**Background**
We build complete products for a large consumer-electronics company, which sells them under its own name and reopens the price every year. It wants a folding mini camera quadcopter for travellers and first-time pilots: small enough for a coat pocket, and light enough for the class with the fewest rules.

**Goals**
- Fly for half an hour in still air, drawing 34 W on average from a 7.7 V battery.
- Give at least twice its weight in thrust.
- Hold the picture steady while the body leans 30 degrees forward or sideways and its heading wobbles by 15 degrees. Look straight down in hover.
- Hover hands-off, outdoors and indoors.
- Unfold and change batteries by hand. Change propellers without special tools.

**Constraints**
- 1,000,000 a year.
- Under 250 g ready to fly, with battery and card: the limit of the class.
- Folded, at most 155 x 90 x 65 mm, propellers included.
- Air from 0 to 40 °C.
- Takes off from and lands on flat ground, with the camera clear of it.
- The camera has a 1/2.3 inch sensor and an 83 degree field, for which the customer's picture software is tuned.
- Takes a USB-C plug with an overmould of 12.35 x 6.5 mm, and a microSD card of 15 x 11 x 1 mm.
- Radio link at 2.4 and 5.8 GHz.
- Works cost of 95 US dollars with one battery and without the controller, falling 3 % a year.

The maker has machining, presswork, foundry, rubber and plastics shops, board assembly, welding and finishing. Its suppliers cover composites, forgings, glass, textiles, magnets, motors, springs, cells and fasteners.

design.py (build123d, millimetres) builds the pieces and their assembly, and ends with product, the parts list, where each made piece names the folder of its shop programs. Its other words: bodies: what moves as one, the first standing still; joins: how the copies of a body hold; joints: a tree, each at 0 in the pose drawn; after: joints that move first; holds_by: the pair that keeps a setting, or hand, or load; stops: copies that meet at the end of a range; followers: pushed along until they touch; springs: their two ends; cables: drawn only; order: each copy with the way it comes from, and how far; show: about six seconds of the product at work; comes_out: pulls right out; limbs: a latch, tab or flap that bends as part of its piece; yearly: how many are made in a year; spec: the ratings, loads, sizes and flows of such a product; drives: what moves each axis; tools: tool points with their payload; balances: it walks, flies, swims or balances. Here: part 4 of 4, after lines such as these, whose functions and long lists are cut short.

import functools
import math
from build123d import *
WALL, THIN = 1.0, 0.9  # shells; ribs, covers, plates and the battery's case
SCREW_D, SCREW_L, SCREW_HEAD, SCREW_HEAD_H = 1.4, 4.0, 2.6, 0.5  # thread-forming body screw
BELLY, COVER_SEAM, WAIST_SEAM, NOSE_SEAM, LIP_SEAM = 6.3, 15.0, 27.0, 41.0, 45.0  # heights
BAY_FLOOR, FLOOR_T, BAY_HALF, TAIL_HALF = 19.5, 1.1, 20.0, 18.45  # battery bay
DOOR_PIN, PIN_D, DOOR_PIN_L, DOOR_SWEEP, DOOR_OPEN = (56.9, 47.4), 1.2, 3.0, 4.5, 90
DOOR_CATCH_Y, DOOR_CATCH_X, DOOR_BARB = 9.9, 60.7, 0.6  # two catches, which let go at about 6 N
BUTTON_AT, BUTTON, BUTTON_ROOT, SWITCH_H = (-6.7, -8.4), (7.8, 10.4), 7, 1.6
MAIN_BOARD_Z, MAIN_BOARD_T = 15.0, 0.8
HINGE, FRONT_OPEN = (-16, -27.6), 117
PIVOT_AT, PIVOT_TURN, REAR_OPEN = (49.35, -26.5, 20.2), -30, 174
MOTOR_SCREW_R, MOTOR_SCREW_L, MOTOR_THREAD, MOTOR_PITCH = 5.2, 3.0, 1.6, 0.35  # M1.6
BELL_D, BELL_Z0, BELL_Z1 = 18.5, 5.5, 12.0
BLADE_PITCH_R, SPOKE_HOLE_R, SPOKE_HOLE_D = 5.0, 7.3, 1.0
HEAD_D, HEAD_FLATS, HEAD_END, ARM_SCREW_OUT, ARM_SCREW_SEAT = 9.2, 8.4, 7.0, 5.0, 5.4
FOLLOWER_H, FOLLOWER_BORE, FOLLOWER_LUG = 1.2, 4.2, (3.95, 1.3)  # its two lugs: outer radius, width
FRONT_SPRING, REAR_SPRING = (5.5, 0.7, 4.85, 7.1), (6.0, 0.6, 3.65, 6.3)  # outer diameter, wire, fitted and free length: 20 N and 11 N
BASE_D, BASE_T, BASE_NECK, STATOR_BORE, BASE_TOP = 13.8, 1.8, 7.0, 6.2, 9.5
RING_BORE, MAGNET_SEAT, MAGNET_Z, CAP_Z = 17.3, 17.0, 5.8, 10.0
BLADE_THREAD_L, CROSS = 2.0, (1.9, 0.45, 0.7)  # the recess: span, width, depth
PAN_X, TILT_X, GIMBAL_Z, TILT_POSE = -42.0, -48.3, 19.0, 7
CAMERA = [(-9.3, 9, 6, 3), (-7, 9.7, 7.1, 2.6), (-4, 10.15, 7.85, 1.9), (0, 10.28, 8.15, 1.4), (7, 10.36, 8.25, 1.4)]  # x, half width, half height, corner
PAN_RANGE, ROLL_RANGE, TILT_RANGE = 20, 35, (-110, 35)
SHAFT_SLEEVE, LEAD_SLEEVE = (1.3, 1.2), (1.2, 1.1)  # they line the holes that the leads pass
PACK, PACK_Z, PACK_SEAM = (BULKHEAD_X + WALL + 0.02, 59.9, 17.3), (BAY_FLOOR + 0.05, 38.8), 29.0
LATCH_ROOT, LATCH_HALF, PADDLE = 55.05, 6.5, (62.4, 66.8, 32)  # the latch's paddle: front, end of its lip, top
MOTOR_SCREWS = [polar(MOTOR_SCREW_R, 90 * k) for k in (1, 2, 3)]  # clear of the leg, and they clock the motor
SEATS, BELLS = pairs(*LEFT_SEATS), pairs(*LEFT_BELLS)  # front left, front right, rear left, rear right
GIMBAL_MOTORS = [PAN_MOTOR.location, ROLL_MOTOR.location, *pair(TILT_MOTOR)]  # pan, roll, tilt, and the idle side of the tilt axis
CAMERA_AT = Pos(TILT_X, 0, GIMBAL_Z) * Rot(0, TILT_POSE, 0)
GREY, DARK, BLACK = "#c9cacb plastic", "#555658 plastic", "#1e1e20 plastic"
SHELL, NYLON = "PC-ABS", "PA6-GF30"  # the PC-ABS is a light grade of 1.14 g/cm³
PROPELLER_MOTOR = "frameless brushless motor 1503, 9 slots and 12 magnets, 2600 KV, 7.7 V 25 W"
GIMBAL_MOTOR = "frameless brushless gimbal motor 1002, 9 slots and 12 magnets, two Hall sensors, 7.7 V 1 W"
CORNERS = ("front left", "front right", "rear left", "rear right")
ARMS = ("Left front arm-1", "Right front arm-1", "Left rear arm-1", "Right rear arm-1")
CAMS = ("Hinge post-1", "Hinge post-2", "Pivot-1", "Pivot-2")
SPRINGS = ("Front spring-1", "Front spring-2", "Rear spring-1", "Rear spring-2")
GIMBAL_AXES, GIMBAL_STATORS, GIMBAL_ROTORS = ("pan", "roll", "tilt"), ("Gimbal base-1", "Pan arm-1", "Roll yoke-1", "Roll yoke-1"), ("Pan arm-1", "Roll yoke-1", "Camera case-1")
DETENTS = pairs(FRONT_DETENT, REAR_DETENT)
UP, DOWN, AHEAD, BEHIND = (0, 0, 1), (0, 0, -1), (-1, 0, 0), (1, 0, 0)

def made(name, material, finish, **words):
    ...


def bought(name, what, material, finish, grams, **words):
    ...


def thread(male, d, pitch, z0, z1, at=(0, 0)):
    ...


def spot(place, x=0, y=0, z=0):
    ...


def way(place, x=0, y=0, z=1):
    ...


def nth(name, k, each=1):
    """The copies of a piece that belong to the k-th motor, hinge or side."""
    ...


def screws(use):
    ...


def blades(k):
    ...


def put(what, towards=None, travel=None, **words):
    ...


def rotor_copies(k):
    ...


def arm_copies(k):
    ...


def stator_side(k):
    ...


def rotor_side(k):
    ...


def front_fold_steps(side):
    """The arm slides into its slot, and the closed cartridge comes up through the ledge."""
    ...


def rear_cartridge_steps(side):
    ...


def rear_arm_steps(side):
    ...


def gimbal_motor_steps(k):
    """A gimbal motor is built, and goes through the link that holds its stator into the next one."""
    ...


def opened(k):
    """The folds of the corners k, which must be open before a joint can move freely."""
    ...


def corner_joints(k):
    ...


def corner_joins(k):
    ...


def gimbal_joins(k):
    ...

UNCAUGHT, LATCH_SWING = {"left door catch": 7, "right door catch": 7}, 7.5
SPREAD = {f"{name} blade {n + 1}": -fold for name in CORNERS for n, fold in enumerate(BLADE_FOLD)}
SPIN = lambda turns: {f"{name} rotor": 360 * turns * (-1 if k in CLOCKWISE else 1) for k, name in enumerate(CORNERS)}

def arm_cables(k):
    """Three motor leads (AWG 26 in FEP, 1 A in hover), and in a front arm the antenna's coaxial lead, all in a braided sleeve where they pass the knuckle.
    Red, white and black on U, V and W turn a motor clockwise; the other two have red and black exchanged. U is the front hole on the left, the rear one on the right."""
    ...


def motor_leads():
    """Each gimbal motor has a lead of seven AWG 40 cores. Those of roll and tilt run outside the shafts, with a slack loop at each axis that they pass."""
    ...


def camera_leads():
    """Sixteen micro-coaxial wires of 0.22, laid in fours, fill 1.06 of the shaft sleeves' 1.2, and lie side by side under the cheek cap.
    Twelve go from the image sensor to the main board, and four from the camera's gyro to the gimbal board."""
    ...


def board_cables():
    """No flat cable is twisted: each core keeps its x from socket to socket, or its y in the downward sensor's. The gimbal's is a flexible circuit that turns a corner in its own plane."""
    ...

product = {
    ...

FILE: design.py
    "pieces": {name: entry for piece in [
        *(made(name, SHELL, GREY) for name in ("Frame", "Top shell", "Bottom cover", "Battery door", "Power button")),
        *(made(name, NYLON, GREY) for name in ("Left front arm", "Right front arm", "Left rear arm", "Right rear arm", "Left front cover", "Right front cover",
                                               "Left rear cover", "Right rear cover", "Leg cover", "Front cap", "Rear cap")),
        *(made(name, NYLON, DARK) for name in ("Clockwise blade", "Anticlockwise blade", "Roll yoke", "Cheek cap")),
        *(made(name, NYLON, BLACK) for name in ("Hinge post", "Pivot housing", "Board carrier", "Gimbal base")),
        made("Pivot", "aluminium A380", "aluminium", threads=[{"male": False, "d": MOTOR_THREAD, "pitch": MOTOR_PITCH, "from": [0, HEAD_FLATS / 2, ARM_SCREW_OUT], "to": [0, -HEAD_FLATS / 2, ARM_SCREW_OUT]}]),
        made("Bay liner", "PC", BLACK),
        *(made(name, NYLON, "#38393b plastic") for name in ("Pan arm", "Pan cover", "Camera case", "Camera back")),
        made("Bezel", NYLON, "#b4b5b6 plastic"),
        *(made(name, SHELL, "#3c3d40 plastic") for name in ("Battery tray", "Battery lid")),
        *(made(name, "PC", "clear") for name in ("Light guide", "Tail lens")),
        *(made(name, "FR4", "black") for name in ("Main board", "Motor board", "Satellite board", "Gimbal board", "Inertial board", "Gyro board", "Battery board")),
        made("Damper", "silicone", "black rubber"),
        made("Inertial mount", "rubber NBR", "black rubber"),
        made("Nose grille", "stainless steel 304", "blackened steel"),
        made("Heat sink", "aluminium A380", "black paint"),
        made("Cam follower", "acetal (POM)", "white plastic"),
        *(made(name, "spring steel", "steel") for name in ("Front spring", "Rear spring")),
        made("Retainer", "stainless spring steel 301", "stainless steel"),
        made("Motor base", "aluminium 6061-T6", "aluminium", threads=[thread(False, MOTOR_THREAD, MOTOR_PITCH, 0, BASE_T, at) for at in MOTOR_SCREWS]),
        made("Bell cap", "aluminium A380", "aluminium", threads=[thread(False, MOTOR_THREAD, MOTOR_PITCH, CAP_Z, BELL_Z1, (x, 0)) for x in (-BLADE_PITCH_R, BLADE_PITCH_R)]),
        made("Rotor ring", "mild steel S235", "nickel"),
        made("Motor shaft", "stainless steel 420", "stainless steel"),
        made("Blade screw", "bolt steel 23MnB4", "blackened steel", threads=[thread(True, MOTOR_THREAD, MOTOR_PITCH, -MOTOR_PITCH, -BLADE_THREAD_L)]),
        made("Gimbal hub", "aluminium 6061-T6", "aluminium"),
        made("Gimbal shaft", "stainless steel 303", "stainless steel"),
        # Motors, camera, sensors, processor, cells and connectors are built to the maker's order; their names give sizes and ratings
        *(bought(f"Bearing {ring} ring", "ball bearing 682, 2 x 5 x 1.5", "bearing steel 100Cr6", "steel", grams) for ring, grams in (("outer", 0.11), ("inner", 0.04))),
        bought("Stator", PROPELLER_MOTOR, "copper", "copper", 2.9),
        bought("Magnet ring", PROPELLER_MOTOR, "steel", "nickel", 1.1),
        bought("Gimbal stator", GIMBAL_MOTOR, "copper", "copper", 0.7),
        bought("Gimbal rotor", GIMBAL_MOTOR, "steel", "blackened steel", 1.1),
        *(bought(f"{name} sleeve", f"polyimide tubing {outer} x {inner}, cut to {long}", "polyimide", "#b5651d plastic", 0.002)
          for name, (outer, inner), long in (("Shaft", SHAFT_SLEEVE, 6.5), ("Lead", LEAD_SLEEVE, 1.2))),
        bought("Camera module", "camera module 1/2.3 inch, 12 MP, f/2.8, 83 degrees", "glass", "#77787a plastic", 3.2),
        bought("Camera window", "coated cover glass 16 x 10 x 0.7", "glass", "clear", 0.27),
        bought("Downward sensor", "downward vision camera with infrared range sensor, 3.3 V", "PC", BLACK, 1.5),
        bought("Processor", "video and flight processor with stacked memory, BGA 12 x 12, 2 W", "FR4", BLACK, 0.4),
        bought("Thermal pad", "thermal pad 11 x 11 x 1, 3 W/mK, adhesive on one side", "silicone", "#6fb4dc rubber", 0.3),
        bought("Radio shield", "RF shield can 16 x 16 x 1.8", "nickel silver", "nickel", 0.6),
        bought("USB socket", "USB-C receptacle, 16 contacts, 3 A", "stainless steel 304", "stainless steel", 0.7),
        bought("Card holder", "microSD card holder 14.2 x 12 x 1.7, push-pull", "stainless steel 304", "stainless steel", 0.4),
        bought("Patch antenna", "ceramic GNSS patch antenna 18 x 18 x 2", "ceramic", "#d9c9a0 plastic", 3.2),
        bought("Antenna", "printed dipole antenna 2.4 and 5.8 GHz with coaxial lead", "FR4", BLACK, 0.3),
        bought("Cell", "lithium-ion pouch cell 793266, 3.85 V, 4.4 V charged, 2.25 Ah, 8 C", "aluminium", "aluminium", 35),
        bought("Battery plug", "blade battery connector, 6 blades at 2 mm, 14 A, plug", "PBT-GF30", BLACK, 0.5),
        bought("Battery socket", "blade battery connector, 6 ways at 2 mm, 14 A, receptacle", "PBT-GF30", BLACK, 0.5),
        bought("Body screw", "thread-forming screw for plastics 1.4 x 4, thin cross head", "steel", "nickel", 0.06, threads=[thread(True, SCREW_D, -0.45, 0, -SCREW_L)]),
        bought("Long screw", "thread-forming screw for plastics 1.4 x 5, thin cross head", "steel", "nickel", 0.07, threads=[thread(True, SCREW_D, -0.45, 0, -SCREW_L - 1)]),
        bought("Motor screw", "machine screw M1.6 x 3, thin cross head, with locking patch", "steel", "blackened steel", 0.06, threads=[thread(True, MOTOR_THREAD, MOTOR_PITCH, 0, -MOTOR_SCREW_L)]),
        bought("Arm screw", "machine screw M1.6 x 4, thin cross head, with locking patch", "steel", "nickel", 0.07, threads=[thread(True, MOTOR_THREAD, MOTOR_PITCH, 0, -SCREW_L)]),
        {"Shaft clip": {"bought": "DIN6799 1.5"}, "Pivot clip": {"bought": "DIN6799 3.2"}, "Door pin": {"bought": "ISO2338 1.2x3"}, "Stop pin": {"bought": "ISO2338 1.2x5"}},
    ] for name, entry in piece.items()},
    "bodies": {
        "frame": ["Frame-1"],
        **{f"{name} arm": arm_copies(k) for k, name in enumerate(CORNERS)},
        **{f"{name} follower": nth("Cam follower", k) for k, name in enumerate(CORNERS)},
        **{f"{name} bell": rotor_copies(k) + nth("Blade screw", k, 2) for k, name in enumerate(CORNERS)},
        **{f"{name} blade {n + 1}": [blade] for k, name in enumerate(CORNERS) for n, blade in enumerate(blades(k))},
        "pan arm": ["Pan arm-1", "Pan cover-1", *rotor_side(0), *stator_side(1)],
        "yoke": ["Roll yoke-1", "Cheek cap-1", "Cheek cap-2", *rotor_side(1), *stator_side(2), *stator_side(3)],
        "camera": ["Camera case-1", "Camera back-1", "Camera module-1", "Gyro board-1", "Bezel-1", "Camera window-1", *rotor_side(2), *rotor_side(3)],
        "door": ["Battery door-1", "Door pin-1", "Door pin-2"],
        "battery": ["Battery tray-1", "Battery lid-1", "Cell-1", "Cell-2", "Battery board-1", "Battery socket-1"],
    },
    "joins": [
        *(join for k in range(4) for join in corner_joins(k) + gimbal_joins(k)),
        *([f"{name}-{n}", "Frame-1", "glue"] for name in ("Nose grille", "Bay liner") for n in (1, 2)),
        *([f"Door pin-{n}", "Battery door-1", "glue"] for n in (1, 2)),
        *([f"Cheek cap-{n}", "Roll yoke-1", "glue"] for n in (1, 2)),
        *([name, "Bottom cover-1", "glue"] for name in ("Power button-1", "Light guide-1", "Tail lens-1", "Downward sensor-1")),
        *([name, "Camera case-1", "glue"] for name in ("Camera back-1", "Camera module-1", "Bezel-1", "Camera window-1")),
        *([f"Damper-{n}", name, "snap"] for n in (1, 2, 3, 4) for name in ("Frame-1" if n < 3 else "Board carrier-1", "Gimbal base-1")),
        ["Pan cover-1", "Pan arm-1", "glue"], ["Inertial mount-1", "Board carrier-1", "glue"], ["Inertial board-1", "Inertial mount-1", "glue"], ["Thermal pad-1", "Heat sink-1", "glue"],
        ["Gyro board-1", "Camera module-1", "glue"], ["Processor-1", "Main board-1", "solder"], ["Radio shield-1", "Main board-1", "solder"], ["USB socket-1", "Main board-1", "solder"], ["Card holder-1", "Main board-1", "solder"], ["Patch antenna-1", "Satellite board-1", "solder"],
        ["Battery plug-1", "Motor board-1", "solder"], ["Battery socket-1", "Battery board-1", "solder"],
        ["Cell-1", "Battery tray-1", "glue"], ["Cell-2", "Cell-1", "glue"], ["Battery board-1", "Battery tray-1", "glue"],
        ["Battery lid-1", "Battery tray-1", "weld"],  # ultrasonic; the ridge that melts away isn't drawn
    ],
    "joints": [
        *(joint for k in range(4) for joint in corner_joints(k)),
        {"name": "pan", "type": "hinge", "on": "frame", "moves": "pan arm", "at": spot(GIMBAL_MOTORS[0]), "axis": UP, "range": [-PAN_RANGE, PAN_RANGE]},
        {"name": "roll", "type": "hinge", "on": "pan arm", "moves": "yoke", "at": spot(GIMBAL_MOTORS[1]), "axis": AHEAD, "range": [-ROLL_RANGE, ROLL_RANGE]},
        {"name": "tilt", "type": "hinge", "on": "yoke", "moves": "camera", "at": spot(CAMERA_AT), "axis": [0, 1, 0], "range": [end - TILT_POSE for end in TILT_RANGE]},
        {"name": "door", "type": "hinge", "on": "frame", "moves": "door", "at": [DOOR_PIN[0], 0, DOOR_PIN[1]], "axis": [0, -1, 0], "range": [0, DOOR_OPEN],
         "after": UNCAUGHT, "holds_by": ["Battery door-1", "Frame-1"]},
        {"name": "battery", "type": "slide", "on": "frame", "moves": "battery", "at": [20, 0, PACK_SEAM], "axis": BEHIND, "range": [0, 85], "comes_out": True,
         "after": {**UNCAUGHT, "door": DOOR_OPEN, "battery latch": LATCH_SWING}, "holds_by": ["Battery tray-1", "Frame-1"]},
    ],
    "limbs": [
        *({"name": name, "of": "Battery door-1", "box": [[DOOR_CATCH_X - 1, y - 1.8, BAY_FLOOR - 1], [66.4, y + 1.8, BAY_FLOOR + 2]], "at": [66.4, y, BAY_FLOOR + 0.7], "axis": [0, 1, 0], "range": [0, swing]}
          for (name, swing), y in zip(UNCAUGHT.items(), (-DOOR_CATCH_Y, DOOR_CATCH_Y))),
        {"name": "battery latch", "of": "Battery tray-1", "box": [[LATCH_ROOT + 0.1, -LATCH_HALF - 0.3, BAY_FLOOR - 1], [PADDLE[1] + 0.5, LATCH_HALF + 0.3, PADDLE[2] + 0.5]],
         "at": [LATCH_ROOT + 0.1, 0, BAY_FLOOR + 0.5], "axis": [0, -1, 0], "range": [0, LATCH_SWING]},
        {"name": "power key", "of": "Power button-1", "box": [[BUTTON_AT[0] - 5, BUTTON_AT[1] - 6, BELLY - 1], [BUTTON_AT[0] + 5, BUTTON_ROOT - 0.1, MAIN_BOARD_Z]],
         "at": [BUTTON_AT[0] - 3.3, BUTTON_ROOT - 0.1, BELLY + WALL + 0.95], "axis": AHEAD, "range": [0, 1.5]},
    ],
    "followers": [{"joint": f"{name} detent", "between": [f"Cam follower-{k + 1}", CAMS[k]], "toward": -1} for k, name in enumerate(CORNERS)],
    "springs": [{"copy": SPRINGS[k], "from": [f"{name} follower", spot(DETENTS[k], z=FOLLOWER_H)],
                 "to": ["frame", spot(DETENTS[k], z=FOLLOWER_H + (FRONT_SPRING if k < 2 else REAR_SPRING)[2])]} for k, name in enumerate(CORNERS)],
    "stops": [{"joint": f"{name} fold", "at": at, "between": [ARMS[k], "Frame-1"] if k < 2 else [CAMS[k], f"Pivot housing-{k - 1}"]}
              for k, name in enumerate(CORNERS) for at in (0, FRONT_OPEN if k < 2 else REAR_OPEN)] + [{"joint": "door", "at": DOOR_OPEN, "between": ["Battery door-1", "Top shell-1"]}],
    "drives": [
        *({"joint": f"{name} rotor", "by": [f"Stator-{k + 1}", f"Magnet ring-{k + 1}"], "rated": 0.009, "peak": 0.014, "speed": 78000} for k, name in enumerate(CORNERS)),
        *({"joint": name, "by": [f"Gimbal stator-{k + 1}", f"Gimbal rotor-{k + 1}"], "rated": 0.001, "peak": 0.0012, "speed": 100} for k, name in enumerate(GIMBAL_AXES)),  # 1.2 mN m at the motor's full 1 W
    ],
    # Supply rails
    #   7.7 V, 14 A peak: two cells, the battery board's 20 A fuse, protection switches and shunt, the blade connector, and the
    #     motor board's switch, which is off unless the flight controller holds it on.
    #     Each propeller motor (3.3 A peak): a sensorless gate driver and three MOSFET half bridges on the motor board, three leads through its arm.
    #     The battery's gauge balances the cells, and reports charge, current and temperature by two blades and the flat cable.
    #   7.7 V, 2 A: from ahead of that switch, a 3 A fuse, the red and black pair, and the main board's switch, which the power key
    #     turns on and the flight controller holds. The USB-C charger (8.8 V) lies ahead of both, and feeds the battery back the same way.
    #     Each gimbal motor (0.15 A) and its Hall sensors: a driver on the gimbal board, a seven-core lead.
    #   3.3 V, 2 A: converter on the main board, for flight controller, radio, lights and card, and by flat cables for satellite
    #     board, compass, inertial board and downward sensor, and by micro-coaxial wires for the camera. The gimbal board makes its own, also for the camera's gyro.
    #   0.9 V, 2 A: a second converter on the main board, for the video processor's core.
    #   Antennas: a coaxial lead from each front leg to the main board. There is no brake, fan or stop button; the
    #     flight controller cuts the supply of all four drivers by one line.
    # The rear arms' and the camera's leads run on their axes, and twist there.
    "cables": [*(wire for k in range(4) for wire in arm_cables(k)), *motor_leads(), *camera_leads(), *board_cables()],
    "tools": [{"on": "Camera case-1", "at": spot(CAMERA_AT, CAMERA[0][0]), "payload_kg": 0}],
    "balances": True,
    "order": [
        put("Frame-1"),
        put(["Nose grille-1", "Nose grille-2"], UP, 12),
        # The arms come first, and their leads are laid in the open frame.
        *(step for steps in (rear_cartridge_steps, front_fold_steps, rear_arm_steps) for side in range(2) for step in steps(side)),
        put(["Bay liner-1", "Bay liner-2"], UP, 25),
        {"group": "carrier", "steps": [put("Board carrier-1"), put("Inertial mount-1", UP, 8), put("Inertial board-1", UP, 8)]},
        put("@carrier", path=[[0, 0, 0.5], [6, 0, 0], [0, 0, 25]]),
        put(screws("carrier"), UP, 20),
        # The gimbal's leads are threaded with bare ends as it is built, and get their flat tongues afterwards.
        {"group": "gimbal", "steps": [
            {"group": "camera", "steps": [put("Camera case-1"), *(put(name, way(CAMERA_AT, 1, 0, 0), 20) for name in ("Camera module-1", "Gyro board-1", "Camera back-1")),
                                          put("Camera window-1", way(CAMERA_AT, -1, 0, 0), 5), put("Bezel-1", way(CAMERA_AT, -1, 0, 0), 5)]},
            put("Roll yoke-1"), put("@camera", AHEAD, 22), *gimbal_motor_steps(2), *gimbal_motor_steps(3), put("Cheek cap-1", (0, -1, 0), 5), put("Cheek cap-2", (0, 1, 0), 5),
            put("Pan arm-1", BEHIND, 25), *gimbal_motor_steps(1), put("Pan cover-1", BEHIND, 5),
            put("Gimbal base-1", UP, 10), *gimbal_motor_steps(0), put("Gimbal board-1", UP, 5), put(screws("gimbal board"), UP, 8), put(nth("Damper", 0, 4), DOWN, 8)]},
        put("@gimbal", path=[[0, 0, 4], [2.5, 0, 0], [0, 0, 45]]),
        # The motor leads are soldered to their board from above.
        {"group": "motor board", "steps": [put("Motor board-1"), put("Battery plug-1", DOWN, 6)]},
        put("@motor board", UP, 20), put(screws("motor board"), UP, 20),
        # The main board brings its two supply leads along. All its sockets face down, and are plugged through the open belly.
        {"group": "main board", "steps": [put("Main board-1"), put("Processor-1", DOWN, 5), put("Radio shield-1", UP, 5), put("USB socket-1", DOWN, 5), put("Card holder-1", DOWN, 5)]},
        put("@main board", DOWN, 20),
        {"group": "heat sink", "steps": [put("Heat sink-1"), put("Thermal pad-1", UP, 5)]},
        put("@heat sink", DOWN, 20),
        put(nth("Long screw", 0, 4), DOWN, 20),
        {"group": "belly", "steps": [put("Bottom cover-1"), *(put(name, UP, 15) for name in ("Light guide-1", "Power button-1", "Tail lens-1", "Downward sensor-1"))]},
        put("@belly", DOWN, 20),
        put(screws("cover"), UP, 35),
        {"group": "satellite board", "steps": [put("Satellite board-1"), put("Patch antenna-1", UP, 6)]},
        put("@satellite board", UP, 20), put(screws("satellite board"), UP, 20),
        {"group": "battery", "steps": [put("Battery tray-1"), put("Cell-1", UP, 15), put("Cell-2", UP, 15),
                                       {"group": "battery board", "steps": [put("Battery board-1"), put("Battery socket-1", AHEAD, 6)]}, put("@battery board", UP, 20), put("Battery lid-1", UP, 25)]},
        put("@battery", BEHIND, 90),
        # The front arms are swung open while the top shell goes on.
        {"group": "roof", "steps": [put("Top shell-1"), put("Battery door-1", BEHIND, 20), put("Door pin-1", (0, -1, 0), 20), put("Door pin-2", (0, 1, 0), 20)]},
        put("@roof", UP, 40),
        put(screws("top shell"), DOWN, 45),
        *(put(name, way(SEATS[k]), 10) for k in range(4) for name in (*blades(k)[::1 if k < 2 else -1], *nth("Blade screw", k, 2))),
    ],
    "show": [
        {"move": opened([0, 1]), "seconds": 1},
        {"move": opened([2, 3]), "seconds": 1.2},
        {"move": SPREAD, "seconds": 0.6},
        {"move": {**SPIN(2), "tilt": -90 - TILT_POSE}, "seconds": 1.2, "steady": True},
        {"move": {**SPIN(4), "tilt": -TILT_POSE, "pan": 15, "roll": 20}, "seconds": 1.2, "steady": True},
        {"move": {**SPIN(6), "pan": -15, "roll": -20}, "seconds": 1.2, "steady": True},
        {"move": {**SPIN(7), "pan": 0, "roll": 0}, "seconds": 0.6, "steady": True},
    ],
    "spec": {"size": [138, 81, 58], "grams": 246, "volts": 7.7, "watts": 34, "run_hours": 0.45},
}
